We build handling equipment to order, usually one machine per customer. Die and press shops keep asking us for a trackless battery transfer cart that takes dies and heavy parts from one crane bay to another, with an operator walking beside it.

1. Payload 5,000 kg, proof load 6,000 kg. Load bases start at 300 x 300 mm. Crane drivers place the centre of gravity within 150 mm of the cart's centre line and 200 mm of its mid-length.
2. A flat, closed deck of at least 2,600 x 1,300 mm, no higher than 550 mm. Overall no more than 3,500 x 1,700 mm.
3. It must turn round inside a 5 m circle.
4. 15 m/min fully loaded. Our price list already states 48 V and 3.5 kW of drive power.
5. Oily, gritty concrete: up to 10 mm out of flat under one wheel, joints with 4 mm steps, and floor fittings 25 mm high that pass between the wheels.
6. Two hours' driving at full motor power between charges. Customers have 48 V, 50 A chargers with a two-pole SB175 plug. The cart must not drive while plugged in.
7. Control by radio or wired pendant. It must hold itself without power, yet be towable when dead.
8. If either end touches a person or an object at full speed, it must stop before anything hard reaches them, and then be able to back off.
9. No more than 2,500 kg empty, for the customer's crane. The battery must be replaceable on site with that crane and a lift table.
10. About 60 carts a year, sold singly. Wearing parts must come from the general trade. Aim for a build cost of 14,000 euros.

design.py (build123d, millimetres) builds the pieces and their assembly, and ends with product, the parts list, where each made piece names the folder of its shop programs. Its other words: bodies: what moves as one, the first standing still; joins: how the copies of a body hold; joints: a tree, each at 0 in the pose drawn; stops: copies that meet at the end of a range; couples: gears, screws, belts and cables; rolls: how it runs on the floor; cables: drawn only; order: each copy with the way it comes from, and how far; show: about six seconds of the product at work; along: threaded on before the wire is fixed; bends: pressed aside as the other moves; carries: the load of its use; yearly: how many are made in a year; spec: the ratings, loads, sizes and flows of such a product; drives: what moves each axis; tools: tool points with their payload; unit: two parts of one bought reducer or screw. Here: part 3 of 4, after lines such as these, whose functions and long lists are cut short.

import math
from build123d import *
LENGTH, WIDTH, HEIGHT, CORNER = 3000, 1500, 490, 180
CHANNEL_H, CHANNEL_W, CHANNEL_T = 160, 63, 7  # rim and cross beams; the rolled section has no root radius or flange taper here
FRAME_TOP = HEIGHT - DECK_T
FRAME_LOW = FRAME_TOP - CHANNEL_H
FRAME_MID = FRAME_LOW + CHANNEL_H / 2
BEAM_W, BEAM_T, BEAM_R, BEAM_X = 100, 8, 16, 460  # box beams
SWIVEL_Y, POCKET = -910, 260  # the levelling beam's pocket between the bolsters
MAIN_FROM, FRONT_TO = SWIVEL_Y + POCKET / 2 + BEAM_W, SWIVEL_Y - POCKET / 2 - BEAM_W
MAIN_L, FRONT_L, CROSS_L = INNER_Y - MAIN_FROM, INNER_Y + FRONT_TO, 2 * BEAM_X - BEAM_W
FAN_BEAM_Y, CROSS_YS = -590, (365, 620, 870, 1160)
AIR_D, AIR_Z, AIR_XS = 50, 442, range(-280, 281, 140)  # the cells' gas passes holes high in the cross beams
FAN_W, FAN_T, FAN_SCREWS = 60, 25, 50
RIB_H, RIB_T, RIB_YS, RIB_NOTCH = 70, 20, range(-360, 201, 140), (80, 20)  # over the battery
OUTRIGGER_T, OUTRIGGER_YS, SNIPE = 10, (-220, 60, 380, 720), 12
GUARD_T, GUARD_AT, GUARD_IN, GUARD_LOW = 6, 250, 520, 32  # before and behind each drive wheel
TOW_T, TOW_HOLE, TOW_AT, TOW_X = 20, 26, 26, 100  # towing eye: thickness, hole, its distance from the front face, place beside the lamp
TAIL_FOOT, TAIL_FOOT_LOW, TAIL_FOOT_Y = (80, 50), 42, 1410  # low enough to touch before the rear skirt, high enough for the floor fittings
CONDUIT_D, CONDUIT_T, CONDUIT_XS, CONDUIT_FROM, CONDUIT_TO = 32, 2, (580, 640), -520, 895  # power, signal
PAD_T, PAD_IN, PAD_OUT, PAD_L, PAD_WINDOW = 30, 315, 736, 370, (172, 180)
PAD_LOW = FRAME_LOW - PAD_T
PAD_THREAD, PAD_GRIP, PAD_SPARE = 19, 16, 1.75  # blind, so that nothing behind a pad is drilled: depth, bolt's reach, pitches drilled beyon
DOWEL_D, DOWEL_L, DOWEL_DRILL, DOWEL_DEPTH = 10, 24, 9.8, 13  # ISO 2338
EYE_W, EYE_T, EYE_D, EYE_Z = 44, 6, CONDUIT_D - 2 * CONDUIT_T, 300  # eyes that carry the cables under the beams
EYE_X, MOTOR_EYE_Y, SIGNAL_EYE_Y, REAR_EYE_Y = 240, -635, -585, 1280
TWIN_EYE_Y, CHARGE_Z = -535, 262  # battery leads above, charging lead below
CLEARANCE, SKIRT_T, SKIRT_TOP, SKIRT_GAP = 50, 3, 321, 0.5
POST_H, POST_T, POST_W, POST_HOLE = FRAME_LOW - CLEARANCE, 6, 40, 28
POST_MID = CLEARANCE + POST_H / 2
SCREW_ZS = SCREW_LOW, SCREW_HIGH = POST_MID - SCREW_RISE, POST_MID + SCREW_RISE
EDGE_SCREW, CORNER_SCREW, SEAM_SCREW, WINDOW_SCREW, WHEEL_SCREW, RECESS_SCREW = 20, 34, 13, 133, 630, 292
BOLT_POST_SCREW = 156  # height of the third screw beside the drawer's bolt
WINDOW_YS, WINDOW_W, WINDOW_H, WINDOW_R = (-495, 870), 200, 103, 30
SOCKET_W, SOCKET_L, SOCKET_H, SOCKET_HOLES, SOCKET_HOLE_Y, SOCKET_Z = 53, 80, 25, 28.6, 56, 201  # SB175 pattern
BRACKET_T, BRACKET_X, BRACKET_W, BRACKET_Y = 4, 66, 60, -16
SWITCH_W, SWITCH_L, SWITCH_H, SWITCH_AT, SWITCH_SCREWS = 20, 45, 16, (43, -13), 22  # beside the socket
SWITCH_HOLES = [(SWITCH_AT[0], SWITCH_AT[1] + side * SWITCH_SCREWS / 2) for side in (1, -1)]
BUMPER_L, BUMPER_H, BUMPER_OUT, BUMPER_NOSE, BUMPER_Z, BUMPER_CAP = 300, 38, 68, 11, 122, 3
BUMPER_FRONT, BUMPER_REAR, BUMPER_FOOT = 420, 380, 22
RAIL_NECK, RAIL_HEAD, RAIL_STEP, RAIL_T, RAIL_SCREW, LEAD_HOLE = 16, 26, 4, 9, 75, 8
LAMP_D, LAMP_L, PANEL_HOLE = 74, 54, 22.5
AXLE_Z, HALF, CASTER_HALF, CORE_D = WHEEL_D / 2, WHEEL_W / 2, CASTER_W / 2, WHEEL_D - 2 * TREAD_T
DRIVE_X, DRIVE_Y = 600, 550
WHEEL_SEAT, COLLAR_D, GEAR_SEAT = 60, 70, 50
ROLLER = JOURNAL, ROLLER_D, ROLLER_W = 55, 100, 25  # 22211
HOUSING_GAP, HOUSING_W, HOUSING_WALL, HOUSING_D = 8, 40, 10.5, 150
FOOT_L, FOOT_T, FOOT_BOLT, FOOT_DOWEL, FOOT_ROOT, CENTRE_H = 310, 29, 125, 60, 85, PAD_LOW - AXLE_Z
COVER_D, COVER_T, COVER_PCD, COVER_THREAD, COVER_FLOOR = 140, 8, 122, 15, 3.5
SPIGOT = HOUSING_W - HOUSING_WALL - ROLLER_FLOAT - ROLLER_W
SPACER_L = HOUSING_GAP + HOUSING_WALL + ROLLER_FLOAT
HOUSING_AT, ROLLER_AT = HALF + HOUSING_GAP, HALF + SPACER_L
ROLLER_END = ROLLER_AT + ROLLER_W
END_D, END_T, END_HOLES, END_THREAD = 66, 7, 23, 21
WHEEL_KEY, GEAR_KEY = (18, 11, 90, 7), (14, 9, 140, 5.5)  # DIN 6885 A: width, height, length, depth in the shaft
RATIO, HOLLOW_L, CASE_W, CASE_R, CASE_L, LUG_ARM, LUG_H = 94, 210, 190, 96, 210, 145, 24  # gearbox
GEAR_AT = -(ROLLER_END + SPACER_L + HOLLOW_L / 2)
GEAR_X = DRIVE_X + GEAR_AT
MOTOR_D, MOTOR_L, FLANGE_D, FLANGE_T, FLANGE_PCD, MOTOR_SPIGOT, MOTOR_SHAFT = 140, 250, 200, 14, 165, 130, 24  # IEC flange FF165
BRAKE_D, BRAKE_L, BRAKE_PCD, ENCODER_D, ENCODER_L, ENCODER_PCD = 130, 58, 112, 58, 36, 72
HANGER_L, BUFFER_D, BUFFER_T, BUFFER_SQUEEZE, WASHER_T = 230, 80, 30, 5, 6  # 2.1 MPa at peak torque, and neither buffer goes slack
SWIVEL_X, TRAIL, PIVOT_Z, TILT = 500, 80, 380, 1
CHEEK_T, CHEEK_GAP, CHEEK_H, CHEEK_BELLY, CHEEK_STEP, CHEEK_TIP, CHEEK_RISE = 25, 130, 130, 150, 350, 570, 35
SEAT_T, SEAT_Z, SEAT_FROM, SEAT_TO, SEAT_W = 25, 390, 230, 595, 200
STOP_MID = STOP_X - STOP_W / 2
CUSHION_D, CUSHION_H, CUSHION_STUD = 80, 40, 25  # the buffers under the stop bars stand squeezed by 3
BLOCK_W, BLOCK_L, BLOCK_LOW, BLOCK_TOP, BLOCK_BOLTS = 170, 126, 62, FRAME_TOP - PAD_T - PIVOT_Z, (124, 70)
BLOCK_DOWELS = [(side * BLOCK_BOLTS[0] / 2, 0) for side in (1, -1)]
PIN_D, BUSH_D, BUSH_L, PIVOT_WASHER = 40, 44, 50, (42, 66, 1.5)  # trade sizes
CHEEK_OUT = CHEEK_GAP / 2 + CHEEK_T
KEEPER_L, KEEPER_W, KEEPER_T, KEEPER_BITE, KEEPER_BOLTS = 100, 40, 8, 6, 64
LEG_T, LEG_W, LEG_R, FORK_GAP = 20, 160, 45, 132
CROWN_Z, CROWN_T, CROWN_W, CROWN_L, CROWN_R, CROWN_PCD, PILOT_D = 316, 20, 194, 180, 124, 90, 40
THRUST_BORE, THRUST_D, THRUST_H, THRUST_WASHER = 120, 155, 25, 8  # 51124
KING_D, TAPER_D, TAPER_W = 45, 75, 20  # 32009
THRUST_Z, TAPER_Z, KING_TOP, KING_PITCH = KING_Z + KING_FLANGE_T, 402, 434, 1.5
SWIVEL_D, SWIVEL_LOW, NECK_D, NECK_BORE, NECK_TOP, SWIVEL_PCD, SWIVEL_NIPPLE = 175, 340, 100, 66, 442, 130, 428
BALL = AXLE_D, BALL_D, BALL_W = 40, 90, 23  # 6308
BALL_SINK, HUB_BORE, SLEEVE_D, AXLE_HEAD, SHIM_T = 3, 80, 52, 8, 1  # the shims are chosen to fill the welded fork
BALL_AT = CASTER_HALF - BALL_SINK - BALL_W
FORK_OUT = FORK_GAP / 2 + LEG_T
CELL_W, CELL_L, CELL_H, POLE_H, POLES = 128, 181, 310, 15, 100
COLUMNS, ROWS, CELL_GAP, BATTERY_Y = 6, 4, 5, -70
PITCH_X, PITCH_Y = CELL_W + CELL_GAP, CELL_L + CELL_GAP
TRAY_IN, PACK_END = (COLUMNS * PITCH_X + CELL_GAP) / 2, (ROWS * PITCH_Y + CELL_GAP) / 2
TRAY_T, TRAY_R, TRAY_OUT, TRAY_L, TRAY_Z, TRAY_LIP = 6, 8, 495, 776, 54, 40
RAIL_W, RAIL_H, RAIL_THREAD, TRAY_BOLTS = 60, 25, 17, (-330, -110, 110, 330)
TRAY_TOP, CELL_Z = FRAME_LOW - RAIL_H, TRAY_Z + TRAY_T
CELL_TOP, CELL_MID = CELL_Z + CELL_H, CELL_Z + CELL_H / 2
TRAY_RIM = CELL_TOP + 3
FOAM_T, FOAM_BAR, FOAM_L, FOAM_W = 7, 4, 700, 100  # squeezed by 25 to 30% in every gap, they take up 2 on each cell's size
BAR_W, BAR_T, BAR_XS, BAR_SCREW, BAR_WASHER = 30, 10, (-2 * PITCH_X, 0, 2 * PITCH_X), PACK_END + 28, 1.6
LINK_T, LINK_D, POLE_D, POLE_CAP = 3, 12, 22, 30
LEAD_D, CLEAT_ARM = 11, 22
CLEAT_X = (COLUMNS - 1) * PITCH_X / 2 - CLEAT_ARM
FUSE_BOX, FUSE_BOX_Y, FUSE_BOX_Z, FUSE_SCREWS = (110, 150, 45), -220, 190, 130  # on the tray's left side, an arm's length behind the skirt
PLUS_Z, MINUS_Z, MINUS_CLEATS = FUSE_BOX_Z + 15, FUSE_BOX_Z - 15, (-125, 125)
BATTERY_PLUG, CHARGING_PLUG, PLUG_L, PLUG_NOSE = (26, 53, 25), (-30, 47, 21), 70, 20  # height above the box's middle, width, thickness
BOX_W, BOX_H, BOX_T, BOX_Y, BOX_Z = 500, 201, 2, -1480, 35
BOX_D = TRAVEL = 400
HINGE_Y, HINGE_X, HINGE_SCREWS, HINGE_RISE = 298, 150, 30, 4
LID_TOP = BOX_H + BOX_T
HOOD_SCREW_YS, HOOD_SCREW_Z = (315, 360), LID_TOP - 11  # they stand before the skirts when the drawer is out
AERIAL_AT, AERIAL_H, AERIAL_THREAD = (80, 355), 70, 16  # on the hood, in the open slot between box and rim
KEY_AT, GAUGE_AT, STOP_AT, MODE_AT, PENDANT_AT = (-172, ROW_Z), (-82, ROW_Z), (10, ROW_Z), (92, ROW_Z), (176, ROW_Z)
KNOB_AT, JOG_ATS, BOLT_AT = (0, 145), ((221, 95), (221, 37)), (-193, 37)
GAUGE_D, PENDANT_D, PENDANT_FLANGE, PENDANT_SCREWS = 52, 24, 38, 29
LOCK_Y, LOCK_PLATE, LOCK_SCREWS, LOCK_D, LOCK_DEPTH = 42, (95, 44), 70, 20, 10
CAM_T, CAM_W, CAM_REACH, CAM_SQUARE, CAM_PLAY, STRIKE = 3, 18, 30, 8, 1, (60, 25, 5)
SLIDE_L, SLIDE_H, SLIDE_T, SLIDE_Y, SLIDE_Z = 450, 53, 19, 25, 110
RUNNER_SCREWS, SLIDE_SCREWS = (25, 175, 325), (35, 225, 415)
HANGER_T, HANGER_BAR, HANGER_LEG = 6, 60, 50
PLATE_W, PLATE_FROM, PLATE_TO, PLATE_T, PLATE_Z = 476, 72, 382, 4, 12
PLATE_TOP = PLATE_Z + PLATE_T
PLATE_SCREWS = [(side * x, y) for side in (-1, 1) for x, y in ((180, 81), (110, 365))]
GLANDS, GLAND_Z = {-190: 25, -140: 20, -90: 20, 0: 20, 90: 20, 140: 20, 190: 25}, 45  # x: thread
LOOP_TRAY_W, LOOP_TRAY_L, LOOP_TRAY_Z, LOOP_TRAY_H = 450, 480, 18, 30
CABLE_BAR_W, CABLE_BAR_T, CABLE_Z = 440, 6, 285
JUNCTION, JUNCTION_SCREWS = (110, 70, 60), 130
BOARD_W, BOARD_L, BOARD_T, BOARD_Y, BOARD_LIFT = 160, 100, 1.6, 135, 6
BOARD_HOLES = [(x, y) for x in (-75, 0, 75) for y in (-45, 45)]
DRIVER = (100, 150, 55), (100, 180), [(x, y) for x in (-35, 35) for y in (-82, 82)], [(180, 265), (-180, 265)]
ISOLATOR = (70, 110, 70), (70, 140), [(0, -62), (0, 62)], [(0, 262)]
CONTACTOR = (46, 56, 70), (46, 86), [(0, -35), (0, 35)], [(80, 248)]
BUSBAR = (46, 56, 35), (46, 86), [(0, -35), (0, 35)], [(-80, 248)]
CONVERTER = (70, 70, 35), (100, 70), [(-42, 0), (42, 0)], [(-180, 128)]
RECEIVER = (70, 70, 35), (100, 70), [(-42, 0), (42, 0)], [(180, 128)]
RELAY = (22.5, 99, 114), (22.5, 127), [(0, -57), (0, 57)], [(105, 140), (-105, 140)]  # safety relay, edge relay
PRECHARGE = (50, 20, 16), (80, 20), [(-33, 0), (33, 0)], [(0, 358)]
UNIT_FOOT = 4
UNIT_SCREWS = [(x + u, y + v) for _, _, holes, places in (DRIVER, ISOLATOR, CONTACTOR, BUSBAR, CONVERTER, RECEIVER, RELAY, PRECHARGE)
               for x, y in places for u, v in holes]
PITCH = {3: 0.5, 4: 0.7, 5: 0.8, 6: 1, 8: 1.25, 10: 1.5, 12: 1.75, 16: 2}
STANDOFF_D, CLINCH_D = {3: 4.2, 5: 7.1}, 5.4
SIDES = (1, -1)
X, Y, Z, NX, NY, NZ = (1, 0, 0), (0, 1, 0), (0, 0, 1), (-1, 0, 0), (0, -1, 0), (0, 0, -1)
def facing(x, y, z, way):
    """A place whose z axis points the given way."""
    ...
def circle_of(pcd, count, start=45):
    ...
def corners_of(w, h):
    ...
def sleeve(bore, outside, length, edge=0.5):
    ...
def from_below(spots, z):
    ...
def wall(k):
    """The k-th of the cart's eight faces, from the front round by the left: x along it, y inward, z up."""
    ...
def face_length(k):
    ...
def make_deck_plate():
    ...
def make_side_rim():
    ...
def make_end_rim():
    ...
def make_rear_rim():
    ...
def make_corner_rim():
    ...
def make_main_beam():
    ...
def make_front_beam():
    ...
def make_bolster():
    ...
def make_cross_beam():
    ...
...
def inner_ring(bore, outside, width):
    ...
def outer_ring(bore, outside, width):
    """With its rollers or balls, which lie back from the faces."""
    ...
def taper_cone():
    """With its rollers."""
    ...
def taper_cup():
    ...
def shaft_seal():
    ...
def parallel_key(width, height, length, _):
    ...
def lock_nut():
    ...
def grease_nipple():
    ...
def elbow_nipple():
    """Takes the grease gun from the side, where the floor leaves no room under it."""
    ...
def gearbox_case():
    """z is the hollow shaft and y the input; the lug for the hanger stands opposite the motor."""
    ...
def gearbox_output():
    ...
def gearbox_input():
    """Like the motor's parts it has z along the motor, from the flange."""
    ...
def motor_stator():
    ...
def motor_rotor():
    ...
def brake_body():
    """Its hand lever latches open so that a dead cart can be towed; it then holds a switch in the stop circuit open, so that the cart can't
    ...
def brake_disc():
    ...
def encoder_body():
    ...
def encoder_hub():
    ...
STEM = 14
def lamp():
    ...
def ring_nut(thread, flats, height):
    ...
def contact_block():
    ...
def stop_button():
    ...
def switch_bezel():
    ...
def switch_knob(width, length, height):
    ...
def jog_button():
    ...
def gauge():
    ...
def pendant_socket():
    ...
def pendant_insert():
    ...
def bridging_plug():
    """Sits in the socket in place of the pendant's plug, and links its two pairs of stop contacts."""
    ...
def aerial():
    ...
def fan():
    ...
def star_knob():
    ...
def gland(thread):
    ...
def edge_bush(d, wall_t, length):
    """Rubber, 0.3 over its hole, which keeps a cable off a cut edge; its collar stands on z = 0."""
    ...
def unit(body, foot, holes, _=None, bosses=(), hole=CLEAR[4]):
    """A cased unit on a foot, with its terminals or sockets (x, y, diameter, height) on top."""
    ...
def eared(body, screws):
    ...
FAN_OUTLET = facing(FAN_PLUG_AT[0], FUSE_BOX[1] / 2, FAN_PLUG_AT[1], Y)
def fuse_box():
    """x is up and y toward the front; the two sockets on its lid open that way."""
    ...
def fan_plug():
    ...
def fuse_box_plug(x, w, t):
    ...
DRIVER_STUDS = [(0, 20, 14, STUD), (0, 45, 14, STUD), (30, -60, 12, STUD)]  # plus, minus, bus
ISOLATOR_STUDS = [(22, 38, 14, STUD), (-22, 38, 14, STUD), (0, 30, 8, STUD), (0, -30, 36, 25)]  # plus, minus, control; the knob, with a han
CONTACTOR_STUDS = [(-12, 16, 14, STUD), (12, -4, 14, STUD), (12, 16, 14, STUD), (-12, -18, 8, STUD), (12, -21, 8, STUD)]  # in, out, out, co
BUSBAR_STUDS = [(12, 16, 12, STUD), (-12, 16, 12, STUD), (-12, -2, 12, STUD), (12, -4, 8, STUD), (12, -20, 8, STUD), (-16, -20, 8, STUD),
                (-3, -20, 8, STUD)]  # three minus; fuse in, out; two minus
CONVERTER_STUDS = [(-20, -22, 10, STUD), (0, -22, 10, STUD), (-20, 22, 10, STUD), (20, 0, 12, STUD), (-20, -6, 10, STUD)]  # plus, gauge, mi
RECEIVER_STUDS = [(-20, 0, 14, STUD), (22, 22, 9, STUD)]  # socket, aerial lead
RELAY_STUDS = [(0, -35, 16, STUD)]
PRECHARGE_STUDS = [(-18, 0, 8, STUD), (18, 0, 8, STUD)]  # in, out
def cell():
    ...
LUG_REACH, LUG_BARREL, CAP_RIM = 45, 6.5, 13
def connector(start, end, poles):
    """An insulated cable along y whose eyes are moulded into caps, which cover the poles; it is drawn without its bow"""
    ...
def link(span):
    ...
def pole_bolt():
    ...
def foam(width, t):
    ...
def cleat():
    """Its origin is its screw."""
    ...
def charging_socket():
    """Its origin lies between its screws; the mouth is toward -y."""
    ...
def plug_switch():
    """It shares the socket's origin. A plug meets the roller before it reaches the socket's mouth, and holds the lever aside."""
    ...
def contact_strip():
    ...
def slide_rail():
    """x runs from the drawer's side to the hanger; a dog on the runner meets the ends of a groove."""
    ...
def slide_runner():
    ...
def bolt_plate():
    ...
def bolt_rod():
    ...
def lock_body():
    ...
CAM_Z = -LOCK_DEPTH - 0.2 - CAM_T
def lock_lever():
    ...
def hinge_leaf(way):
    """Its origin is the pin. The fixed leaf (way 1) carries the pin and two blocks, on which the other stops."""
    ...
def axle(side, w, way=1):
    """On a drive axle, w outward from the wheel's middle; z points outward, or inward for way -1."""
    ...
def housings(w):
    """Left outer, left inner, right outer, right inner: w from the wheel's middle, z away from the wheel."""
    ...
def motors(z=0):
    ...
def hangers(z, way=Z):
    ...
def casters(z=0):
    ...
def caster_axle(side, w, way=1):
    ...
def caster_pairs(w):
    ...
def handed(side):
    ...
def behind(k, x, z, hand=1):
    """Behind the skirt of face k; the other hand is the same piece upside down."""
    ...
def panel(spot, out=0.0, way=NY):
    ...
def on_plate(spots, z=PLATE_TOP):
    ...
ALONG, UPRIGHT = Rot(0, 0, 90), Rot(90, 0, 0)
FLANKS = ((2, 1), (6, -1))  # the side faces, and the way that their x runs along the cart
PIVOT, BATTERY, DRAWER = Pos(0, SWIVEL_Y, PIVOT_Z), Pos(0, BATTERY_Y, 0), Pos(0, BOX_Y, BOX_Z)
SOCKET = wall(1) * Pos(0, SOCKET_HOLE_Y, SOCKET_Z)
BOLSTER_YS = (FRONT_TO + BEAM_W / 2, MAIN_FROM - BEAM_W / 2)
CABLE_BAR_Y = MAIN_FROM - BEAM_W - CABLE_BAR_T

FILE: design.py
CONDUIT_ENDS = [facing(side * x, y, FRAME_MID, way) for y, way in ((CONDUIT_FROM, NY), (CONDUIT_TO, Y)) for side in SIDES for x in CONDUIT_XS]
EYES = [*[Pos(side * EYE_X, y, EYE_Z) for y in (BOLSTER_YS[0], BOLSTER_YS[1] - 25) for side in SIDES],
        *[Pos(side * BEAM_X, y, EYE_Z) * ALONG for side in SIDES for y in (MOTOR_EYE_Y, SIGNAL_EYE_Y, REAR_EYE_Y)]]
TWIN_EYE = Pos(BEAM_X, TWIN_EYE_Y, EYE_Z) * ALONG
FAN = facing(0, FAN_BEAM_Y + CHANNEL_T, AIR_Z, Y)
FUSES = BATTERY * Plane((TRAY_IN + TRAY_T, FUSE_BOX_Y, FUSE_BOX_Z), x_dir=Z, z_dir=X).location
CLEATS = [*[BATTERY * Pos(side * CLEAT_X, -BAR_SCREW, TRAY_RIM) * handed(side) for side in SIDES],
          *[BATTERY * facing(x, -PACK_END - TRAY_T, MINUS_Z - CLEAT_ARM, NY) * ALONG for x in MINUS_CLEATS]]
RIMS = [wall(k) * Pos(0, CHANNEL_W, FRAME_MID) * UPRIGHT for k in range(8)]
LAMPS = [wall(k) * facing(0, CHANNEL_W - CHANNEL_T, FRAME_MID, NY) for k in (0, 4)]
CORNER_POSTS = [behind(k, hand * (INSET - face_length(k) / 2), POST_MID, hand) for k in (0, 2, 4, 6) for hand in SIDES]
SKIRT_POSTS = [behind(k, x - hand * POST_HOLE, POST_MID, hand) for k, x, hand in
               [(0, RECESS_SCREW, -1), (4, 0, 1), *[(k, way * (WINDOW_YS[0] - WINDOW_SCREW), -way) for k, way in FLANKS]]]
TAB_YS = (WINDOW_YS[0] + WINDOW_SCREW, WINDOW_YS[1] - WINDOW_SCREW, WINDOW_YS[1] + WINDOW_SCREW)
TAB_SPOTS = [(k, 0) for k in (1, 3, 5, 7)] + [(k, way * y) for k, way in FLANKS for y in TAB_YS]
SIDE_SKIRTS = [Pos(WIDTH / 2, 0, 0) * ALONG, Pos(SKIRT_T - WIDTH / 2, 0, 0) * ALONG]
FACE_SCREWS = {0: [*[(side * x, z) for side in SIDES for x, z in FRONT_SCREWS], (-RECESS_SCREW, BOLT_POST_SCREW)],
               4: REAR_SCREWS, **{k: CORNER_SCREWS for k in (1, 3, 5, 7)},
               **{k: [(way * x, z) for x, z in FRONT_SIDE_SCREWS + REAR_SIDE_SCREWS] for k, way in FLANKS}}
SKIRT_SCREWS = [(k, x, z) for k in range(8) for x, z in FACE_SCREWS[k]]
BUMPERS = [wall(k) * Pos(side * x, 0, BUMPER_Z) for k, x in ((0, BUMPER_FRONT), (4, BUMPER_REAR)) for side in SIDES]
COLUMN_XS = [(k - (COLUMNS - 1) / 2) * PITCH_X for k in range(COLUMNS)]
ROW_YS = [(k - (ROWS - 1) / 2) * PITCH_Y for k in range(ROWS)]
POLE_TOP, END_POLE = CELL_TOP + POLE_H, ROW_YS[-1] + POLES / 2
CELLS = [BATTERY * Pos(x, y, CELL_Z) * handed((-1) ** k) for k, x in enumerate(COLUMN_XS) for y in ROW_YS]
CELL_PADS = [*[BATTERY * facing(0, y + CELL_L / 2, CELL_MID - FOAM_W / 2, Y) for y in ROW_YS[:-1]],
             *[BATTERY * facing(x + CELL_W / 2, 0, CELL_MID + FOAM_W / 2, X) for x in COLUMN_XS[:-1]]]
HINGES = [DRAWER * Pos(side * HINGE_X, HINGE_Y, LID_TOP + HINGE_RISE) for side in SIDES]
SLIDES = [DRAWER * Pos(side * BOX_W / 2, SLIDE_Y, SLIDE_Z) * Rot(0, 90 - 90 * side, 0) for side in SIDES]
LOCK = DRAWER * Pos(0, LOCK_Y, LID_TOP)
SHAFT_ENDS = [*[place for side in SIDES for place in (axle(side, ROLLER_END), axle(side, GEAR_AT - HOLLOW_L / 2, -1))],
              *[caster_axle(side, FORK_OUT) for side in SIDES]]
DOWELS = [*[place * hole for place in housings(HOUSING_AT) for hole in HOUSING_DOWELS], *[PIVOT * Pos(x, y, BLOCK_TOP) for x, y in BLOCK_DOWELS]]
NIPPLES = [*[facing(side * (SWIVEL_X + NECK_D / 2), SWIVEL_Y, SWIVEL_NIPPLE, (side, 0, 0)) for side in SIDES], PIVOT * facing(0, 0, -BLOCK_LOW, NZ)]
# Four under the hood, six under the lid, four behind the front, and two in each side
CLINCH_NUTS = [*[DRAWER * facing(x, y, z - BOX_T, NZ) for x, y, z in hinge_holes(1) + hinge_holes(-1) + LOCK_HOLES], *[panel(spot, -BOX_T, Y) for spot in BOLT_HOLES],
               *[DRAWER * facing(side * (BOX_W / 2 - BOX_T), y, HOOD_SCREW_Z, (-side, 0, 0)) for side in SIDES for y in HOOD_SCREW_YS]]
BOARD_Z = PLATE_TOP + BOARD_LIFT
BUFFER_TOP = AXLE_Z + LUG_H / 2 + BUFFER_T - BUFFER_SQUEEZE
BUFFER_LOW = 2 * AXLE_Z - BUFFER_TOP


def glands(thread, nut=False):
    """In the drawer's rear wall, then in the cable bar."""
    xs = [x for x, size in GLANDS.items() if size == thread]
    return ([DRAWER * facing(x, BOX_D - nut * BOX_T, GLAND_Z, NY if nut else Y) for x in xs]
            + [facing(x, CABLE_BAR_Y + nut * CABLE_BAR_T, CABLE_Z, Y if nut else NY) for x in xs])


def at(places, piece):
    return [place * piece for place in places]


if __name__ == "__main__":
    assembly = Compound(children=[
        Pos(0, 0, FRAME_TOP) * make_deck_plate(),  # Deck plate-1
        *at(RIMS[2::4], make_side_rim()),  # Side rim
        RIMS[0] * make_end_rim(),  # End rim-1
        RIMS[4] * make_rear_rim(),  # Rear rim-1
        *at(RIMS[1::2], make_corner_rim()),  # Corner rim
        *at([Pos(side * BEAM_X, MAIN_FROM + MAIN_L / 2, FRAME_MID) * ALONG for side in SIDES], make_main_beam()),  # Main beam
        *at([Pos(side * BEAM_X, FRONT_TO - FRONT_L / 2, FRAME_MID) * ALONG for side in SIDES], make_front_beam()),  # Front beam
        *at([Pos(0, y, FRAME_MID) for y in BOLSTER_YS], make_bolster()),  # Bolster
        *at([Pos(0, y, FRAME_MID) * Rot(-90, 0, 0) for y in CROSS_YS], make_cross_beam()),  # Cross beam
        Pos(0, FAN_BEAM_Y, FRAME_MID) * Rot(-90, 0, 0) * make_fan_beam(),  # Fan beam-1
        *at([Pos(0, y, FRAME_TOP - RIB_H / 2) for y in RIB_YS], make_deck_rib()),  # Deck rib
        *at([Pos(0, y, 0) * handed(side) for side in SIDES for y in OUTRIGGER_YS], make_outrigger()),  # Outrigger
        *at([Pos(0, y, 0) * handed(side) for side in SIDES for y in WINDOW_YS], make_lifting_lug()),  # Lifting lug
        wall(0) * Pos(TOW_X, 0, FRAME_MID) * make_towing_eye(),  # Towing eye-1
        *at([Pos(side * BEAM_X, TAIL_FOOT_Y, TAIL_FOOT_LOW) for side in SIDES], make_tail_foot()),  # Tail foot
        *at([Pos(0, DRIVE_Y + way * GUARD_AT, 0) * handed(side) for side in SIDES for way in SIDES], make_wheel_guard()),  # Wheel guard
        *at([facing(side * x, CONDUIT_FROM, FRAME_MID, Y) for side in SIDES for x in CONDUIT_XS], make_conduit()),  # Conduit
        *at([Pos(0, DRIVE_Y, PAD_LOW) * handed(side) for side in SIDES], make_drive_pad()),  # Drive pad
        Pos(0, SWIVEL_Y, FRAME_TOP - PAD_T) * make_pivot_pad(),  # Pivot pad-1
        *at([Pos(side * STOP_MID, SWIVEL_Y, FRAME_TOP - PAD_T / 2) * ALONG for side in SIDES], make_stop_bar()),  # Stop bar
        *at([BATTERY * Pos(side * BEAM_X, 0, TRAY_TOP + RAIL_H / 2) * ALONG for side in SIDES], make_battery_rail()),  # Battery rail
        *at([BATTERY * Pos(side * BEAM_X, 0, TRAY_TOP) for side in SIDES], make_guide_pin()),  # Guide pin
        *at(CORNER_POSTS, make_corner_post()),  # Corner post
        *at(SKIRT_POSTS, make_skirt_post()),  # Skirt post
        behind(0, -RECESS_SCREW - POST_HOLE, POST_MID) * make_bolt_post(),  # Bolt post-1
        *at([behind(k, 0, POST_MID) for k, _ in FLANKS], make_seam_post()),  # Seam post
        *at([behind(k, way * WHEEL_SCREW, POST_MID) for k, way in FLANKS], make_wheel_post()),  # Wheel post
        *at([behind(k, x, SCREW_HIGH) for k, x in TAB_SPOTS], make_skirt_tab()),  # Skirt tab
        *at([DRAWER * Pos(side * (BOX_W / 2 + SLIDE_T + HANGER_T / 2), SLIDE_Y, SLIDE_Z) for side in SIDES], make_slide_hanger()),  # Slide hanger
        Pos(0, CABLE_BAR_Y, CABLE_Z) * make_cable_bar(),  # Cable bar-1
        SOCKET * make_socket_bracket(),  # Socket bracket-1
        *at(EYES, make_cable_eye()),  # Cable eye
        TWIN_EYE * make_twin_eye(),  # Twin eye-1

        *at(SIDE_SKIRTS, make_front_side_skirt()),  # Front side skirt
        *at(SIDE_SKIRTS, make_rear_side_skirt()),  # Rear side skirt
        *at([wall(k) for k in (3, 5, 7)], make_corner_skirt()),  # Corner skirt
        wall(1) * make_socket_skirt(),  # Socket skirt-1
        wall(4) * make_rear_skirt(),  # Rear skirt-1
        wall(0) * make_left_front_skirt(),  # Left front skirt-1
        wall(0) * make_right_front_skirt(),  # Right front skirt-1
        *at([wall(k) * facing(x, 0, z, NY) for k, x, z in SKIRT_SCREWS], pan_screw(6, 10)),  # Skirt screw
        *at(BUMPERS, make_bumper()),  # Bumper
        *at(BUMPERS, make_bumper_rail()),  # Bumper rail
        *at(BUMPERS, contact_strip()),  # Contact strip
        *at([place * Pos(side * (BUMPER_L - BUMPER_CAP) / 2, 0, 0) for place in BUMPERS for side in SIDES], make_bumper_cap()),  # Bumper cap

        *at([place * facing(side * RAIL_SCREW, SKIRT_T, 0, Y) for place in BUMPERS for side in SIDES], pan_screw(5, 10)),  # Bumper screw
        *at([place * facing(0, SKIRT_T, 0, Y) for place in BUMPERS], edge_bush(LEAD_HOLE, 1.3, SKIRT_T + RAIL_T)),  # Lead bush
        *at(CONDUIT_ENDS + [place * facing(0, 0, 0, NY) for place in (*EYES, TWIN_EYE, TWIN_EYE * Pos(0, 0, CHARGE_Z - EYE_Z))], edge_bush(EYE_D, 1.5, 12)),  # Conduit bush
        FAN * fan(),  # Fan-1
        *at([FAN * Pos(x, y, FAN_T) for x, y in corners_of(FAN_SCREWS, FAN_SCREWS)], pan_screw(4, 30)),  # Fan screw
        *at(LAMPS, lamp()),  # Warning lamp
        *at([place * facing(0, 0, -CHANNEL_T, NZ) for place in LAMPS], ring_nut(22, 30, 8)),  # Lamp nut
        SOCKET * charging_socket(),  # Charging socket-1
        *at([SOCKET * facing(side * SOCKET_HOLES / 2, 0, -BRACKET_T, NZ) for side in SIDES], cap_screw(6, 40)),  # Socket screw
        *at([SOCKET * Pos(side * SOCKET_HOLES / 2, 0, SOCKET_H) for side in SIDES], hex_nut(6, 1.8)),  # Socket nut
        SOCKET * plug_switch(),  # Plug switch-1
        *at([SOCKET * place for place in from_below(SWITCH_HOLES, -BRACKET_T)], pan_screw(4, 30)),  # Switch screw
        *at([SOCKET * Pos(x, y, SWITCH_H) for x, y in SWITCH_HOLES], hex_nut(4, 1.8)),  # Switch nut

        *at([axle(side, 0) for side in SIDES], make_drive_shaft()),  # Drive shaft
        *at([axle(side, 0) for side in SIDES], make_drive_wheel_core()),  # Drive wheel core
        *at([axle(side, 0) for side in SIDES], make_tyre()),  # Tyre
        *at([axle(side, 0) * Pos(WHEEL_SEAT / 2 - WHEEL_KEY[3], 0, 0) for side in SIDES], parallel_key(*WHEEL_KEY)),  # Wheel key
        *at([axle(side, GEAR_AT) * Pos(GEAR_SEAT / 2 - GEAR_KEY[3], 0, 0) for side in SIDES], parallel_key(*GEAR_KEY)),  # Gearbox key
        *at([axle(side, w) for side in SIDES for w in (HALF, -ROLLER_END - SPACER_L)], make_seal_sleeve()),  # Seal sleeve
        *at(housings(HOUSING_AT), make_bearing_housing()),  # Bearing housing
        *at(housings(ROLLER_AT), inner_ring(*ROLLER)),  # Roller bearing inner ring
        *at(housings(ROLLER_AT), outer_ring(*ROLLER)),  # Roller bearing outer ring
        *at(housings(HOUSING_AT) + [axle(side, -ROLLER_END - SPIGOT - COVER_T + 1) for side in SIDES], shaft_seal()),  # Shaft seal
        *at(housings(ROLLER_END)[0::2], make_blind_cover()),  # Blind cover
        *at(housings(ROLLER_END)[1::2], make_seal_cover()),  # Seal cover
        *at([place * Pos(x, y) for place in housings(HOUSING_AT + HOUSING_W + COVER_T) for x, y in circle_of(COVER_PCD, 4)], hex_bolt(8, 20)),  # Cover bolt
        *at(SHAFT_ENDS, make_end_plate()),  # End plate
        *at([place * hole for place in SHAFT_ENDS for hole in end_holes(END_T, Z)], sunk_screw(25)),  # End screw
        *at([facing(side * x, DRIVE_Y + y, PAD_LOW - FOOT_T, NZ) for side in SIDES for x, y in FOOT_HOLES], hex_bolt(16, FOOT_T + PAD_GRIP)),  # Housing bolt
        *at([place * Pos(0, 0, -DOWEL_L / 2) for place in DOWELS], dowel()),  # Dowel
        *at([place * facing(-NIPPLE_SEAT, 0, NIPPLE_Z, NX) for place in housings(HOUSING_AT)], elbow_nipple()),  # Elbow nipple
        *at(NIPPLES, grease_nipple()),  # Grease nipple
        *at([Plane((side * GEAR_X, DRIVE_Y, AXLE_Z), x_dir=Z, z_dir=NX).location for side in SIDES], gearbox_case()),  # Gearbox case
        *at([axle(side, GEAR_AT) for side in SIDES], gearbox_output()),  # Gearbox output
        *at(motors(), gearbox_input()),  # Gearbox input
        *at(motors(), motor_stator()),  # Motor stator
        *at(motors(), motor_rotor()),  # Motor rotor
        *at([place * Pos(x, y) for place in motors(FLANGE_T) for x, y in circle_of(FLANGE_PCD, 4)], cap_screw(10, 30)),  # Motor screw
        *at(motors(MOTOR_L), brake_body()),  # Brake body
        *at(motors(MOTOR_L), brake_disc()),  # Brake disc
        *at([place * Pos(x, y) for place in motors(MOTOR_L + BRAKE_L) for x, y in circle_of(BRAKE_PCD, 3, 60)], cap_screw(6, 70)),  # Brake screw
        *at(motors(MOTOR_L + BRAKE_L), encoder_body()),  # Encoder body
        *at(motors(MOTOR_L + BRAKE_L), encoder_hub()),  # Encoder hub
        *at([place * Pos(0, side * ENCODER_PCD / 2) for place in motors(MOTOR_L + BRAKE_L + 2) for side in SIDES], cap_screw(3, 8)),  # Encoder screw
        *at(hangers(PAD_LOW + PAD_GRIP), threaded_rod(16, HANGER_L)),  # Hanger rod
        *at(hangers(PAD_LOW, NZ) + hangers(BUFFER_TOP + WASHER_T), hex_nut(16)),  # Hanger nut
        *at(hangers(BUFFER_LOW - WASHER_T, NZ), hex_nut(16, 4.8)),  # Hanger lock nut
        *at(hangers(BUFFER_TOP) + hangers(BUFFER_LOW, NZ), ring(17, BUFFER_D, WASHER_T)),  # Hanger washer
        *at(hangers(BUFFER_TOP, NZ) + hangers(BUFFER_LOW), ring(16.4, BUFFER_D, BUFFER_T)),  # Hanger buffer

        *at([PIVOT * Pos(0, y, 0) for y in (-CHEEK_OUT, CHEEK_GAP / 2)], make_beam_cheek()),  # Beam cheek
        *at([place * handed(side) for place, side in zip(casters(SEAT_Z), SIDES)], make_seat_plate()),  # Seat plate
        PIVOT * make_pivot_block(),  # Pivot block-1
        *at([PIVOT * facing(0, side * BLOCK_L / 2, 0, (0, side, 0)) for side in SIDES], turned(BUSH)),  # Pivot bush
        *at([PIVOT * facing(0, side * BLOCK_L / 2, 0, (0, side, 0)) for side in SIDES], ring(*PIVOT_WASHER)),  # Pivot washer
        PIVOT * facing(0, 0, 0, Y) * make_pivot_pin(),  # Pivot pin-1
        PIVOT * Pos(0, CHEEK_OUT, 0) * make_keeper_plate(),  # Keeper plate-1
        *at([PIVOT * facing(x, CHEEK_OUT + KEEPER_T, z, Y) for x, z in KEEPER_HOLES], hex_bolt(10, 25)),  # Keeper bolt
        *at([PIVOT * facing(x, y, -BLOCK_LOW, NZ) for x, y in corners_of(*BLOCK_BOLTS)], hex_bolt(16, BLOCK_LOW + BLOCK_TOP + PAD_GRIP)),  # Block bolt
        *at([facing(side * STOP_MID, SWIVEL_Y, FRAME_TOP - PAD_T, NZ) for side in SIDES], beam_buffer()),  # Beam buffer
        *at([place * handed(side) for place, side in zip(casters(), SIDES)], make_swivel_housing()),  # Swivel housing
        *at([place * Pos(x, y) for place in casters(SEAT_Z + SEAT_T) for x, y in circle_of(SWIVEL_PCD, 4)], cap_screw(10, 40)),  # Swivel screw
        *at(casters(NECK_TOP), make_dust_cap()),  # Dust cap
        *at(casters(), make_king_pin()),  # King pin
        *at(casters(THRUST_Z), turned(sleeve(THRUST_BORE, THRUST_D, THRUST_H - THRUST_WASHER, 1))),  # Thrust bearing shaft washer
        *at(casters(WASHER_Z), turned(sleeve(THRUST_BORE + 2, THRUST_D, THRUST_WASHER, 1))),  # Thrust bearing housing washer
        *at(casters(TAPER_Z), taper_cone()),  # Taper bearing cone
        *at(casters(TAPER_Z), taper_cup()),  # Taper bearing cup
        *at(casters(TAPER_Z + TAPER_W), lock_nut()),  # King pin nut
        *at(casters(CROWN_Z), make_fork_crown()),  # Fork crown
        *at([place * Pos(side * (FORK_GAP + LEG_T) / 2, TRAIL, 0) for place in casters(AXLE_Z) for side in SIDES], make_fork_leg()),  # Fork leg
        *at([place * facing(x, y, 0, NZ) for place in casters(CROWN_Z) for x, y in circle_of(CROWN_PCD, 6, 0)], hex_bolt(10, 40)),  # Crown bolt
        *at([caster_axle(side, 0) for side in SIDES], make_caster_wheel_core()),  # Caster wheel core
        *at([caster_axle(side, 0) for side in SIDES], make_caster_tyre()),  # Caster tyre
        *at([caster_axle(side, 0) for side in SIDES], make_caster_axle()),  # Caster axle
        *at([caster_axle(side, -BALL_AT) for side in SIDES], make_distance_tube()),  # Distance tube
        *at(caster_pairs(BALL_AT + BALL_W), make_axle_spacer()),  # Axle spacer
        *at(caster_pairs(FORK_GAP / 2 - SHIM_T), ring(AXLE_D + 0.1, 50, SHIM_T)),  # Axle shim
        *at(caster_pairs(BALL_AT), inner_ring(*BALL)),  # Ball bearing inner ring
        *at(caster_pairs(BALL_AT), outer_ring(*BALL)),  # Ball bearing outer ring

        BATTERY * make_battery_tray(),  # Battery tray-1
        *at([BATTERY * handed(side) for side in SIDES], make_tray_end()),  # Tray end
        *at([BATTERY * facing(side * BEAM_X, y, TRAY_TOP - TRAY_T, NZ) for side in SIDES for y in TRAY_BOLTS], hex_bolt(12, 20)),  # Tray bolt
        *at(CELLS, cell()),  # Cell
        *at([BATTERY * Pos(x, 0, TRAY_RIM + BAR_T / 2) * ALONG for x in BAR_XS], make_clamp_bar()),  # Clamp bar
        *at(bar_ends := [BATTERY * Pos(x, side * BAR_SCREW, TRAY_RIM + BAR_T) for x in BAR_XS for side in SIDES], ring(6.4, 18, BAR_WASHER)),  # Clamp washer
        *at([place * Pos(0, 0, BAR_WASHER) for place in bar_ends], hex_bolt(6, 20)),  # Clamp bolt
        *at([BATTERY * facing(side * TRAY_IN, 0, CELL_MID, (-side, 0, 0)) for side in SIDES], foam(FOAM_W, FOAM_T)),  # Side pad
        *at([BATTERY * facing(0, side * PACK_END, CELL_MID, (0, -side, 0)) for side in SIDES], foam(FOAM_W, FOAM_T)),  # End pad
        *at(CELL_PADS, foam(FOAM_W / 2, FOAM_T)),  # Cell pad
        *at([BATTERY * facing(x, 0, TRAY_RIM, NZ) * ALONG for x in BAR_XS], foam(BAR_W, FOAM_BAR)),  # Bar pad
        *at([BATTERY * Pos(x, y + PITCH_Y / 2, POLE_TOP) for x in COLUMN_XS for y in ROW_YS[:-1]], link(PITCH_Y - POLES)),  # Cell link
        *at([BATTERY * Pos(x + PITCH_X / 2, (-1) ** k * END_POLE, POLE_TOP) * ALONG for k, x in enumerate(COLUMN_XS[:-1])], link(PITCH_X)),  # Cross link
        *at([BATTERY * Pos(side * COLUMN_XS[-1], -END_POLE, POLE_TOP) for side in SIDES], connector(-LUG_REACH, 0, [0])),  # Cable lug
        *at([place * Pos(0, side * POLES / 2, CELL_H + POLE_H + LINK_T) for place in CELLS for side in SIDES], pole_bolt()),  # Pole bolt
        FUSES * fuse_box(),  # Fuse box-1
        FUSES * fuse_box_plug(*BATTERY_PLUG),  # Battery plug-1
        FUSES * fuse_box_plug(*CHARGING_PLUG),  # Charging plug-1
        FUSES * FAN_OUTLET * fan_plug(),  # Fan plug-1
        (junction := facing(0, BOLSTER_YS[1], FRAME_LOW, NZ)) * eared(JUNCTION, JUNCTION_SCREWS),  # Terminal box-1
        *at([place * Pos(side * span / 2, 0, UNIT_FOOT) for place, span in ((FUSES, FUSE_SCREWS), (junction, JUNCTION_SCREWS)) for side in SIDES], pan_screw(6, 10)),  # Case screw
        *at(CLEATS, cleat()),  # Cable clamp
        *at([place * Pos(0, 0, UNIT_FOOT) for place in CLEATS], pan_screw(6, 10)),  # Cleat screw

        DRAWER * make_control_box(),  # Control box-1
        DRAWER * Pos(0, BOX_D, LOOP_TRAY_Z) * make_loop_tray(),  # Loop tray-1
        DRAWER * make_box_lid(),  # Box lid-1
        DRAWER * make_box_hood(),  # Box hood-1
        *at([DRAWER * facing(side * HOOD_W / 2, y, HOOD_SCREW_Z, (side, 0, 0)) for side in SIDES for y in HOOD_SCREW_YS], pan_screw(4, 6)),  # Hood screw
        DRAWER * Pos(*AERIAL_AT, LID_TOP) * aerial(),  # Aerial-1
        DRAWER * facing(*AERIAL_AT, BOX_H, NZ) * ring_nut(AERIAL_THREAD, 22, 5),  # Aerial nut-1
        *at(HINGES, hinge_leaf(1)),  # Hinge fixed leaf
        *at(HINGES, hinge_leaf(-1)),  # Hinge moving leaf
        *at([DRAWER * Pos(x, y, z + 3) for x, y, z in hinge_holes(1) + hinge_holes(-1) + LOCK_HOLES] + [panel(spot, 2) for spot in BOLT_HOLES], pan_screw(4, 8)),  # Fitting screw
        *at(CLINCH_NUTS, clinch_nut()),  # Clinch nut
        LOCK * lock_body(),  # Lock body-1
        LOCK * lock_lever(),  # Lock lever-1
        LOCK * Pos(0, 0, CAM_Z) * make_lock_cam(),  # Lock cam-1
        LOCK * facing(0, 0, CAM_Z, NZ) * pan_screw(5, 8),  # Cam screw-1
        DRAWER * Pos(0, BOX_T + STRIKE[1] / 2, LID_TOP + CAM_Z + CAM_T + CAM_PLAY + STRIKE[2] / 2) * make_lock_strike(),  # Lock strike-1
        panel(BOLT_AT) * bolt_plate(),  # Bolt plate-1
        panel(BOLT_AT) * bolt_rod(),  # Bolt rod-1
        *at(SLIDES, slide_rail()),  # Slide rail
        *at(SLIDES, slide_runner()),  # Slide runner
        *at([place * facing(-BOX_T, y, 0, NX) for place in SLIDES for y in RUNNER_SCREWS], pan_screw(5, 10)),  # Runner screw
        *at([place * facing(SLIDE_T + HANGER_T, y, 0, X) for place in SLIDES for y in SLIDE_SCREWS], pan_screw(5, 12)),  # Slide screw
        panel(KNOB_AT) * star_knob(),  # Pull knob-1
        panel(KNOB_AT, -BOX_T, Y) * ring(8.4, 24, 2),  # Knob washer-1
        panel(KNOB_AT, -BOX_T - 2, Y) * hex_nut(8, 2.4),  # Knob nut-1
        panel(KEY_AT) * switch_bezel(),  # Key switch-1
        panel(KEY_AT) * switch_knob(3, 16, 12),  # Key-1
        panel(STOP_AT) * stop_button(),  # Stop button-1
        panel(MODE_AT) * switch_bezel(),  # Mode switch-1
        panel(MODE_AT) * switch_knob(7, 24, 11),  # Mode lever-1
        *at([panel(spot) for spot in JOG_ATS], ring(PANEL_HOLE, 40, 1.5)),  # Legend ring
        *at([panel(spot, 1.5) for spot in JOG_ATS], jog_button()),  # Jog button
        *at([panel(spot, 17.5) for spot in JOG_ATS], ring(0, 15, 5)),  # Jog cap
        *at([panel(spot, -BOX_T, Y) for spot in SWITCH_ATS], contact_block()),  # Contact block
        panel(GAUGE_AT) * gauge(),  # Charge gauge-1
        panel(GAUGE_AT, 3) * ring(0, 44, 2),  # Gauge window-1
        panel(GAUGE_AT, -BOX_T, Y) * ring(GAUGE_D, 62, 8),  # Gauge ring-1
        panel(PENDANT_AT) * pendant_socket(),  # Pendant socket-1
        panel(PENDANT_AT) * pendant_insert(),  # Pendant insert-1
        panel(PENDANT_AT) * bridging_plug(),  # Bridging plug-1
        *at([panel(spot, 3) for spot in PENDANT_HOLES], pan_screw(3, 10)),  # Pendant screw
        *at([panel(spot, -BOX_T, Y) for spot in PENDANT_HOLES], hex_nut(3, 1.6)),  # Pendant nut
        *at(glands(20), gland(20)),  # Small gland
        *at(glands(25), gland(25)),  # Large gland
        *at(glands(20, nut=True), ring_nut(20, 24, 5)),  # Small gland nut
        *at(glands(25, nut=True), ring_nut(25, 30, 5)),  # Large gland nut
        *at(on_plate(PLATE_SCREWS, 0), ring(5, STANDOFF_D[5], PLATE_Z)),  # Plate standoff
        DRAWER * Pos(0, 0, PLATE_Z) * make_mounting_plate(),  # Mounting plate-1
        *at(on_plate(PLATE_SCREWS), pan_screw(5, 10)),  # Plate screw
        *at(on_plate(DRIVER[3]), unit(*DRIVER, DRIVER_STUDS)),  # Motor driver
        *at(on_plate(ISOLATOR[3]), unit(*ISOLATOR, ISOLATOR_STUDS)),  # Isolator
        *at(on_plate(CONTACTOR[3]), unit(*CONTACTOR, CONTACTOR_STUDS)),  # Contactor
        *at(on_plate(BUSBAR[3]), unit(*BUSBAR, BUSBAR_STUDS)),  # Distribution block
        *at(on_plate(CONVERTER[3]), unit(*CONVERTER, CONVERTER_STUDS)),  # Converter
        *at(on_plate(RECEIVER[3]), unit(*RECEIVER, RECEIVER_STUDS)),  # Radio receiver
        *at(on_plate(RELAY[3][:1]), unit(*RELAY, RELAY_STUDS)),  # Safety relay
        *at(on_plate(RELAY[3][1:]), unit(*RELAY, RELAY_STUDS)),  # Edge relay
        *at(on_plate(PRECHARGE[3]), unit(*PRECHARGE, PRECHARGE_STUDS)),  # Precharge resistor
        *at(on_plate(UNIT_SCREWS, PLATE_TOP + UNIT_FOOT), pan_screw(4, 8)),  # Unit screw
        *at(on_plate(posts := [(x, BOARD_Y + y) for x, y in BOARD_HOLES], PLATE_Z), ring(3, STANDOFF_D[3], PLATE_T + BOARD_LIFT)),  # Board standoff
        DRAWER * Pos(0, BOARD_Y, BOARD_Z) * make_control_board(),  # Control board-1
        *at(on_plate(posts, BOARD_Z + BOARD_T), pan_screw(3, 6)),  # Board screw
    ])


# ================================================================ the product
def c(name, *numbers):
    return [f"{name}-{n}" for n in numbers or (1,)]


def every(name, count):
    return c(name, *range(1, count + 1))


def share(name, count, k):
    """The k-th lot of so many copies."""
    return c(name, *range(k * count + 1, (k + 1) * count + 1))


def rim_of(k):
    k %= 8
    return f"Corner rim-{k // 2 + 1}" if k % 2 else ("End rim-1", "Side rim-1", "Rear rim-1", "Side rim-2")[k // 2]


def outward(k):
    return (math.sin(k * math.pi / 4), -math.cos(k * math.pi / 4), 0)


def joined(how, firsts, seconds):
    return [[a, b, how] for a in firsts for b in seconds]


def paired(how, firsts, seconds):
    return [[a, b, how] for a, b in zip(firsts, seconds)]


def put(copies, way=None, travel=60, **more):
    return {"put": copies, **({"from": list(way), "travel": travel} if way else {}), **more}


def singly(copies, way, travel=60):
    return [put([copy], way, travel) for copy in copies]


def group(name, steps, way, travel):
    return [{"group": name, "steps": steps}, put(["@" + name], way, travel)]


RED, GREY, PALE, BLUE, ZINC, STEEL, BLACK = "#e2453c paint", "#565a68 paint", "#a9adbf paint", "#3f5f86 paint", "zinc steel", "steel", "black plastic"
S235, S355, DC01, C45, CRMO = "mild steel S235", "structural steel S355", "steel DC01", "steel C45", "alloy steel 42CrMo4"
MADE = [
    (S235, RED, ["Deck plate", "Side rim", "End rim", "Rear rim", "Corner rim", "Main beam", "Front beam", "Bolster", "Cross beam", "Fan beam", "Tail foot", "Outrigger",
                 "Conduit", "Drive pad", "Pivot pad", "Stop bar", "Battery rail", "Guide pin", "Corner post", "Skirt post", "Bolt post", "Seam post", "Wheel post",
                 "Skirt tab", "Slide hanger", "Cable bar", "Cable eye", "Twin eye", "Socket bracket"]),
    (S235, GREY, ["Front side skirt", "Rear side skirt", "Corner skirt", "Socket skirt", "Rear skirt", "Left front skirt", "Right front skirt", "Wheel guard",
                  "Battery tray", "Tray end"]),
    (S355, RED, ["Deck rib"]),
    (S355, PALE, ["Lifting lug", "Towing eye"]),
    (S355, GREY, ["Beam cheek", "Seat plate", "Fork crown", "Fork leg"]),
    (S355, "blackened steel", ["Pivot block"]),
    (S235, ZINC, ["Keeper plate", "Lock cam"]),
    (S235, PALE, ["Lock strike"]),
    (DC01, PALE, ["Control box", "Loop tray", "Box lid", "Box hood"]),
    ("galvanised steel DX51D", ZINC, ["Mounting plate"]),
    (CRMO, "blackened steel", ["Drive shaft", "Pivot pin", "Seal sleeve"]),
    (C45, "blackened steel", ["End plate", "Blind cover", "Seal cover", "King pin", "Swivel housing", "Dust cap", "Caster axle", "Axle spacer",
                              "Distance tube"]),
    ("cast steel", GREY, ["Drive wheel core", "Caster wheel core"]),
    ("ductile iron", GREY, ["Bearing housing"]),
    ("TPU", "#d9d69a rubber", ["Tyre", "Caster tyre"]),
    ("rubber EPDM", "black rubber", ["Bumper", "Bumper cap"]),
    ("aluminium 6063-T6", "aluminium", ["Bumper rail"]),
    ("phenolic laminate", "brown plastic", ["Clamp bar"]),
    ("FR4", "green", ["Control board"]),
]
# Steel screws are 8.8. All but those with a lock nut go in with medium threadlocker.
STANDARD = {"Skirt screw": "ISO7045 M6x10", "Case screw": "ISO7045 M6x10", "Cleat screw": "ISO7045 M6x10", "Bumper screw": "ISO7045 M5x10",
            "Runner screw": "ISO7045 M5x10", "Plate screw": "ISO7045 M5x10", "Slide screw": "ISO7045 M5x12", "Cam screw": "ISO7045 M5x8",
            "Hood screw": "ISO7045 M4x6", "Fitting screw": "ISO7045 M4x8", "Unit screw": "ISO7045 M4x8", "Board screw": "ISO7045 M3x6",
            "Socket screw": "ISO4762 M6x40", "Motor screw": "ISO4762 M10x30", "Brake screw": "ISO4762 M6x70", "Encoder screw": "ISO4762 M3x8",
            "Swivel screw": "ISO4762 M10x40", "End screw": "ISO10642 M8x25", "Cover bolt": "ISO4017 M8x20", "Housing bolt": "ISO4017 M16x45",
            "Keeper bolt": "ISO4017 M10x25", "Block bolt": "ISO4017 M16x150", "Crown bolt": "ISO4017 M10x40", "Tray bolt": "ISO4017 M12x20",
            "Clamp bolt": "ISO4017 M6x20", "Fan screw": "ISO7045 M4x30", "Hanger rod": f"ROD M16x{HANGER_L}", "Hanger nut": "ISO4032 M16",
            "Hanger lock nut": "ISO7040 M16", "Socket nut": "ISO7040 M6", "Knob nut": "ISO7040 M8", "Clinch nut": "CLINCH M4",
            "Plate standoff": "STANDOFF M5x12", "Board standoff": "STANDOFF M3x10", "Pendant screw": "ISO7045 M3x10", "Pendant nut": "ISO10511 M3",
            "Switch screw": "ISO7045 M4x30", "Switch nut": "ISO10511 M4", "Dowel": f"ISO2338 {DOWEL_D}x{DOWEL_L}"}


def thread(d, start, end, male=False, pitch=None):
    start, end = [(0, 0, p) if isinstance(p, (int, float)) else p for p in (start, end)]
    return {"male": male, "d": d, "pitch": pitch or PITCH[d], "from": start, "to": end}


def bought(name, grams, finish=ZINC, material="steel", threads=()):
    return {"bought": name, "grams": grams, "finish": finish, "material": material, **({"threads": list(threads)} if threads else {})}


def stem(d=22, length=STEM):
    return [thread(d, 0, -length, True, 1.5)]


GEARBOX = f"helical-bevel gearbox, three stages, {RATIO} : 1, 1550 Nm, hollow shaft 50, double seals"
MOTOR = "brushless motor 48 V 1750 W 1500 rpm, 43 A, with Hall sensors"
BRAKE = "spring-applied brake 16 Nm, 24 V 25 W, with a latching hand release and a positive-opening release switch"
ENCODER = "hollow-shaft encoder 58 mm, 1024 lines, 5 V"
ROLLER_BEARING, BALL_BEARING = "spherical roller bearing 22211, 55 x 100 x 25", "ball bearing 6308-2RS, 40 x 90 x 23"
THRUST_BEARING, TAPER_BEARING = "thrust ball bearing 51124, 120 x 155 x 25", "tapered roller bearing 32009, 45 x 75 x 20"
SLIDE, HINGE, CAM_LOCK, BARREL_BOLT = "ball-bearing drawer slide 450, 80 kg", "friction hinge 50 mm, 2.5 Nm, stop at 90 degrees", "quarter-turn cam lock with lever", "barrel bolt 110 mm with a detent at each end"
KEY_SWITCH, MODE_SWITCH = "key switch 22 mm, off - on - start, 60 V 10 A", "selector switch 22 mm, three positions, two poles, 24 V"
JOG, GAUGE, PENDANT = "push button 22 mm, 24 V", "battery charge gauge 52 mm, 48 V", "flanged circular socket 24 mm, 10 poles, for the pendant, with a bridging plug"

FUSE_UNIT = "battery fuse box 80 V, with a 125 A main fuse, a 63 A charging fuse, a 1 A fan fuse and three keyed touch-safe plugs"
CONNECTOR = "flexible insulated cell connector 35 mm2"
BOUGHT = {
    "Gearbox case": bought(GEARBOX, 36000, BLUE, "cast iron", [thread(10, (x, CASE_L, z), (x, CASE_L - 22, z)) for x, z in circle_of(FLANGE_PCD, 4)]),
    "Gearbox output": bought(GEARBOX, 10500, STEEL), "Gearbox input": bought(GEARBOX, 1500, STEEL),
    "Motor stator": bought(MOTOR, 12500, BLACK, "aluminium", [thread(6, (x, y, MOTOR_L), (x, y, MOTOR_L - 15)) for x, y in circle_of(BRAKE_PCD, 3, 60)]),
    "Motor rotor": bought(MOTOR, 6000, STEEL),
    "Brake body": bought(BRAKE, 3000, threads=[thread(3, (0, side * ENCODER_PCD / 2, BRAKE_L), (0, side * ENCODER_PCD / 2, BRAKE_L - 9)) for side in SIDES]),
    "Brake disc": bought(BRAKE, 450, STEEL),
    "Encoder body": bought(ENCODER, 220, "aluminium", "aluminium"), "Encoder hub": bought(ENCODER, 70, STEEL),
    "Roller bearing inner ring": bought(ROLLER_BEARING, 270, STEEL), "Roller bearing outer ring": bought(ROLLER_BEARING, 570, STEEL),
    "Ball bearing inner ring": bought(BALL_BEARING, 200, STEEL), "Ball bearing outer ring": bought(BALL_BEARING, 440, STEEL),
    "Thrust bearing shaft washer": bought(THRUST_BEARING, 730, STEEL), "Thrust bearing housing washer": bought(THRUST_BEARING, 420, STEEL),
    "Taper bearing cone": bought(TAPER_BEARING, 210, STEEL), "Taper bearing cup": bought(TAPER_BEARING, 130, STEEL),
    "King pin nut": bought("lock nut KM9 with locking insert, M45 x 1.5", 120, STEEL, threads=[thread(KING_D, 0, 10, pitch=KING_PITCH)]),
    "Shaft seal": bought("shaft seal DIN 3760 A 70 x 90 x 10", 40, "black rubber", "rubber NBR"),
    "Wheel key": bought("parallel key DIN 6885 A 18 x 11 x 90", 135, STEEL), "Gearbox key": bought("parallel key DIN 6885 A 14 x 9 x 140", 135, STEEL),
    "Axle shim": bought("shim ring DIN 988, 40 x 50 x 1", 5.5, STEEL),
    "Pivot bush": bought("wrapped plain bush 40 x 44 x 50, steel with a bronze and POM lining and grease pockets", 95, "bronze"),
    "Pivot washer": bought("thrust washer 42 x 66 x 1.5, steel with a bronze and POM lining", 22, "bronze"),
    "Elbow nipple": bought("grease nipple DIN 71412 C M6", 9, threads=[thread(6, 0, -5.5, True)]),
    "Grease nipple": bought("grease nipple DIN 71412 A M6", 4, threads=[thread(6, 0, -5.5, True)]),
    "Hanger washer": bought("buffer washer 17 x 80 x 6", 226),
    "Hanger buffer": bought("rubber buffer for a torque arm, 80 x 30, 70 Shore A", 170, "black rubber", "rubber NR"),
    "Beam buffer": bought("rubber buffer 80 x 40, 55 Shore A, 0.6 kN/mm, with an M12 stud", 370, "black rubber", "rubber NR", [thread(12, 0, -CUSHION_STUD, True)]),
    "Cell": bought("sealed lead-acid traction cell 2 V 250 Ah", 17500, "#33363b plastic", "ABS",
                   [thread(8, (0, side * POLES / 2, CELL_H + POLE_H), (0, side * POLES / 2, CELL_H - 2)) for side in SIDES]),
    "Cell link": bought(f"{CONNECTOR}, 95 long", 70, BLACK, "copper"), "Cross link": bought(f"{CONNECTOR}, 150 long", 90, BLACK, "copper"),
    "Cable lug": bought("insulated end connector 25 mm2, M8", 35, BLACK, "copper"),
    "Pole bolt": bought("insulated pole screw M8 x 16 with a locking patch", 14, BLACK, threads=[thread(8, 0, -16, True)]),
    **{name: bought(f"self-adhesive foam tape {w:g} x {t}", round(FOAM_L * w * t * 1.5e-4), "black foam", "foam")
       for name, w, t in (("Side pad", FOAM_W, FOAM_T), ("End pad", FOAM_W, FOAM_T), ("Cell pad", FOAM_W / 2, FOAM_T), ("Bar pad", BAR_W, FOAM_BAR))},
    "Cable clamp": bought("cable clamp for 11 mm", 8, BLACK, "PA6"),
    "Fuse box": bought(FUSE_UNIT, 1100, BLACK, "PA6-GF30 V0"),
    "Battery plug": bought(FUSE_UNIT, 160, "blue plastic", "PC V0"), "Charging plug": bought(FUSE_UNIT, 100, "light grey plastic", "PC V0"),
    "Fan plug": bought(FUSE_UNIT, 15, BLACK, "PA6 V0"),
    "Terminal box": bought("terminal box IP65 with 24 terminals and 12 cable entries", 380, "light grey plastic", "PC V0"),
    "Charging socket": bought("two-pole battery connector 175 A, SB175 pattern", 190, "#e6e6ea plastic", "PC V0"),
    "Plug switch": bought("miniature limit switch with a roller lever, 60 V 2 A: two positive-opening contacts and one that closes", 40, BLACK, "PBT-GF30 V0"),
    "Fan": bought("brushless fan 60 x 25, 48 V 2 W, 25 m3/h", 65, BLACK, "PBT-GF30 V0"),
    "Warning lamp": bought("flashing LED lamp with buzzer, 24 V 5 W", 130, "#e01818 plastic", "PC", stem(length=22)),
    "Lamp nut": bought("lock nut M22 x 1.5", 6, BLACK, "PA6", [thread(22, 0, 8, pitch=1.5)]),
    "Lead bush": bought("cable grommet 8 mm", 0.5, "black rubber", "rubber EPDM"), "Conduit bush": bought("cable grommet 28 mm", 3, "black rubber", "rubber EPDM"),
    "Contact strip": bought("safety contact strip 10 x 4, 24 V, closing at 0.15 N/mm; the second of each end's pair has the 8k2 end resistor", 20, "yellow plastic", "TPE"),
    "Slide rail": bought(SLIDE, 900, threads=[thread(5, (SLIDE_T, y, 0), (11.1, y, 0)) for y in SLIDE_SCREWS]),
    "Slide runner": bought(SLIDE, 600, threads=[thread(5, (0, y, 0), (11, y, 0)) for y in RUNNER_SCREWS]),
    "Hinge fixed leaf": bought(HINGE, 40), "Hinge moving leaf": bought(HINGE, 28),
    "Lock body": bought(CAM_LOCK, 90, "chrome", "zinc"), "Lock lever": bought(CAM_LOCK, 45, "chrome", "zinc", [thread(5, CAM_Z + 0.2, CAM_Z + 11)]),
    "Bolt plate": bought(BARREL_BOLT, 90, "chrome"), "Bolt rod": bought(BARREL_BOLT, 50, "chrome"),
    "Pull knob": bought("star knob 44 mm with an M8 stud", 28, BLACK, "PA6", [thread(8, 0, -16, True)]),
    "Knob washer": bought("large washer ISO 7093, 8.4 x 24 x 2", 6), "Clamp washer": bought("large washer ISO 7093, 6.4 x 18 x 1.6", 2.8),
    "Key switch": bought(KEY_SWITCH, 45, "chrome", "zinc", stem()), "Key": bought(KEY_SWITCH, 12, "#5fa9b8 plastic", "PA6"),
    "Mode switch": bought(MODE_SWITCH, 40, "chrome", "zinc", stem()), "Mode lever": bought(MODE_SWITCH, 6, BLACK, "PA6"),
    "Stop button": bought("emergency stop button 22 mm, latching, two normally closed contacts, 24 V", 40, "#f0566a plastic", "PA6", stem()),
    "Jog button": bought(JOG, 18, BLACK, "PA6", stem()), "Jog cap": bought(JOG, 2, "white plastic", "PA6"),
    "Legend ring": bought("legend ring 40 mm for 22 mm switches", 2, "#e6e04a plastic", "ABS"),
    "Contact block": bought("switch contact block with M22 ring nut, up to three poles, 60 V 10 A", 30, BLACK, "PA6 V0", [thread(22, 0, STEM, pitch=1.5)]),
    "Charge gauge": bought(GAUGE, 85, BLACK, "ABS", stem(GAUGE_D, 20)), "Gauge window": bought(GAUGE, 8, "#c9c9d2 plastic", "PC"),
    "Gauge ring": bought("clamp ring M52 x 1.5", 9, BLACK, "PA6", [thread(GAUGE_D, 0, 8, pitch=1.5)]),
    "Pendant socket": bought(PENDANT, 60, "chrome", "zinc"), "Pendant insert": bought(PENDANT, 5, "#c9706e plastic", "bakelite"),
    "Bridging plug": bought(PENDANT, 7, "#c9706e plastic", "bakelite"),
    "Aerial": bought("bulkhead aerial 433 MHz, 70 high, M16", 45, BLACK, "ABS", stem(AERIAL_THREAD)),
    "Aerial nut": bought("lock nut M16 x 1.5", 7, threads=[thread(AERIAL_THREAD, 0, 5, pitch=1.5)]),
    "Small gland": bought("cable gland M20 x 1.5", 12, BLACK, "PA6", stem(20, 12)), "Large gland": bought("cable gland M25 x 1.5", 18, BLACK, "PA6", stem(25, 12)),
    "Small gland nut": bought("lock nut M20 x 1.5", 2, BLACK, "PA6", [thread(20, 0, 5, pitch=1.5)]),
    "Large gland nut": bought("lock nut M25 x 1.5", 3, BLACK, "PA6", [thread(25, 0, 5, pitch=1.5)]),
    "Motor driver": bought("brushless motor driver 48 V, 50 A, 90 A peak, RS-485, encoder input, enable and a permit for each direction", 1100, "aluminium", "aluminium"),
    "Isolator": bought("two-pole battery isolator 80 V 125 A with shrouded terminals", 600, "light grey plastic", "PA6 V0"),
    "Contactor": bought("DC contactor 80 V 125 A, coil 24 V 8 W, with a mirror contact", 420, BLACK, "PBT-GF30 V0"),
    "Distribution block": bought("distribution block 125 A with a 10 A control fuse", 150, "blue plastic", "PA6 V0"),
    "Converter": bought("DC-DC converter 48 V to 24 V, 120 W", 300, "aluminium", "aluminium"),
    "Radio receiver": bought("industrial radio receiver 24 V 2 W, with RS-485, two stop contacts, and contacts for start, ahead and back", 220, "orange plastic", "PC"),
    "Safety relay": bought("two-channel safety relay 24 V 2 W, force-guided, with cross-fault detection and monitored start", 190, "yellow plastic", "PA6 V0"),
    "Edge relay": bought("safety edge relay 24 V 3 W, two 8k2 inputs with an output each, 15 ms", 200, "red plastic", "PA6 V0"),
    "Precharge resistor": bought("precharge resistor 47 ohm 50 W with a series diode", 60, "aluminium", "aluminium"),
}
PIECES = {**{name: {"folder": name.lower().replace(" ", "_"), "material": material, "finish": finish} for material, finish, names in MADE for name in names},
          **{name: {"bought": size} for name, size in STANDARD.items()}, **BOUGHT}
PIECES["King pin"]["threads"] = [thread(KING_D, KING_TOP, TAPER_Z + TAPER_W - 2, True, KING_PITCH)]

NAMED = list(enumerate(zip(("left", "right"), SIDES)))
LID = ["Box lid-1", "Lock body-1", *every("Hinge moving leaf", 2), *c("Fitting screw", *range(5, 11)), *c("Clinch nut", *range(5, 11))]
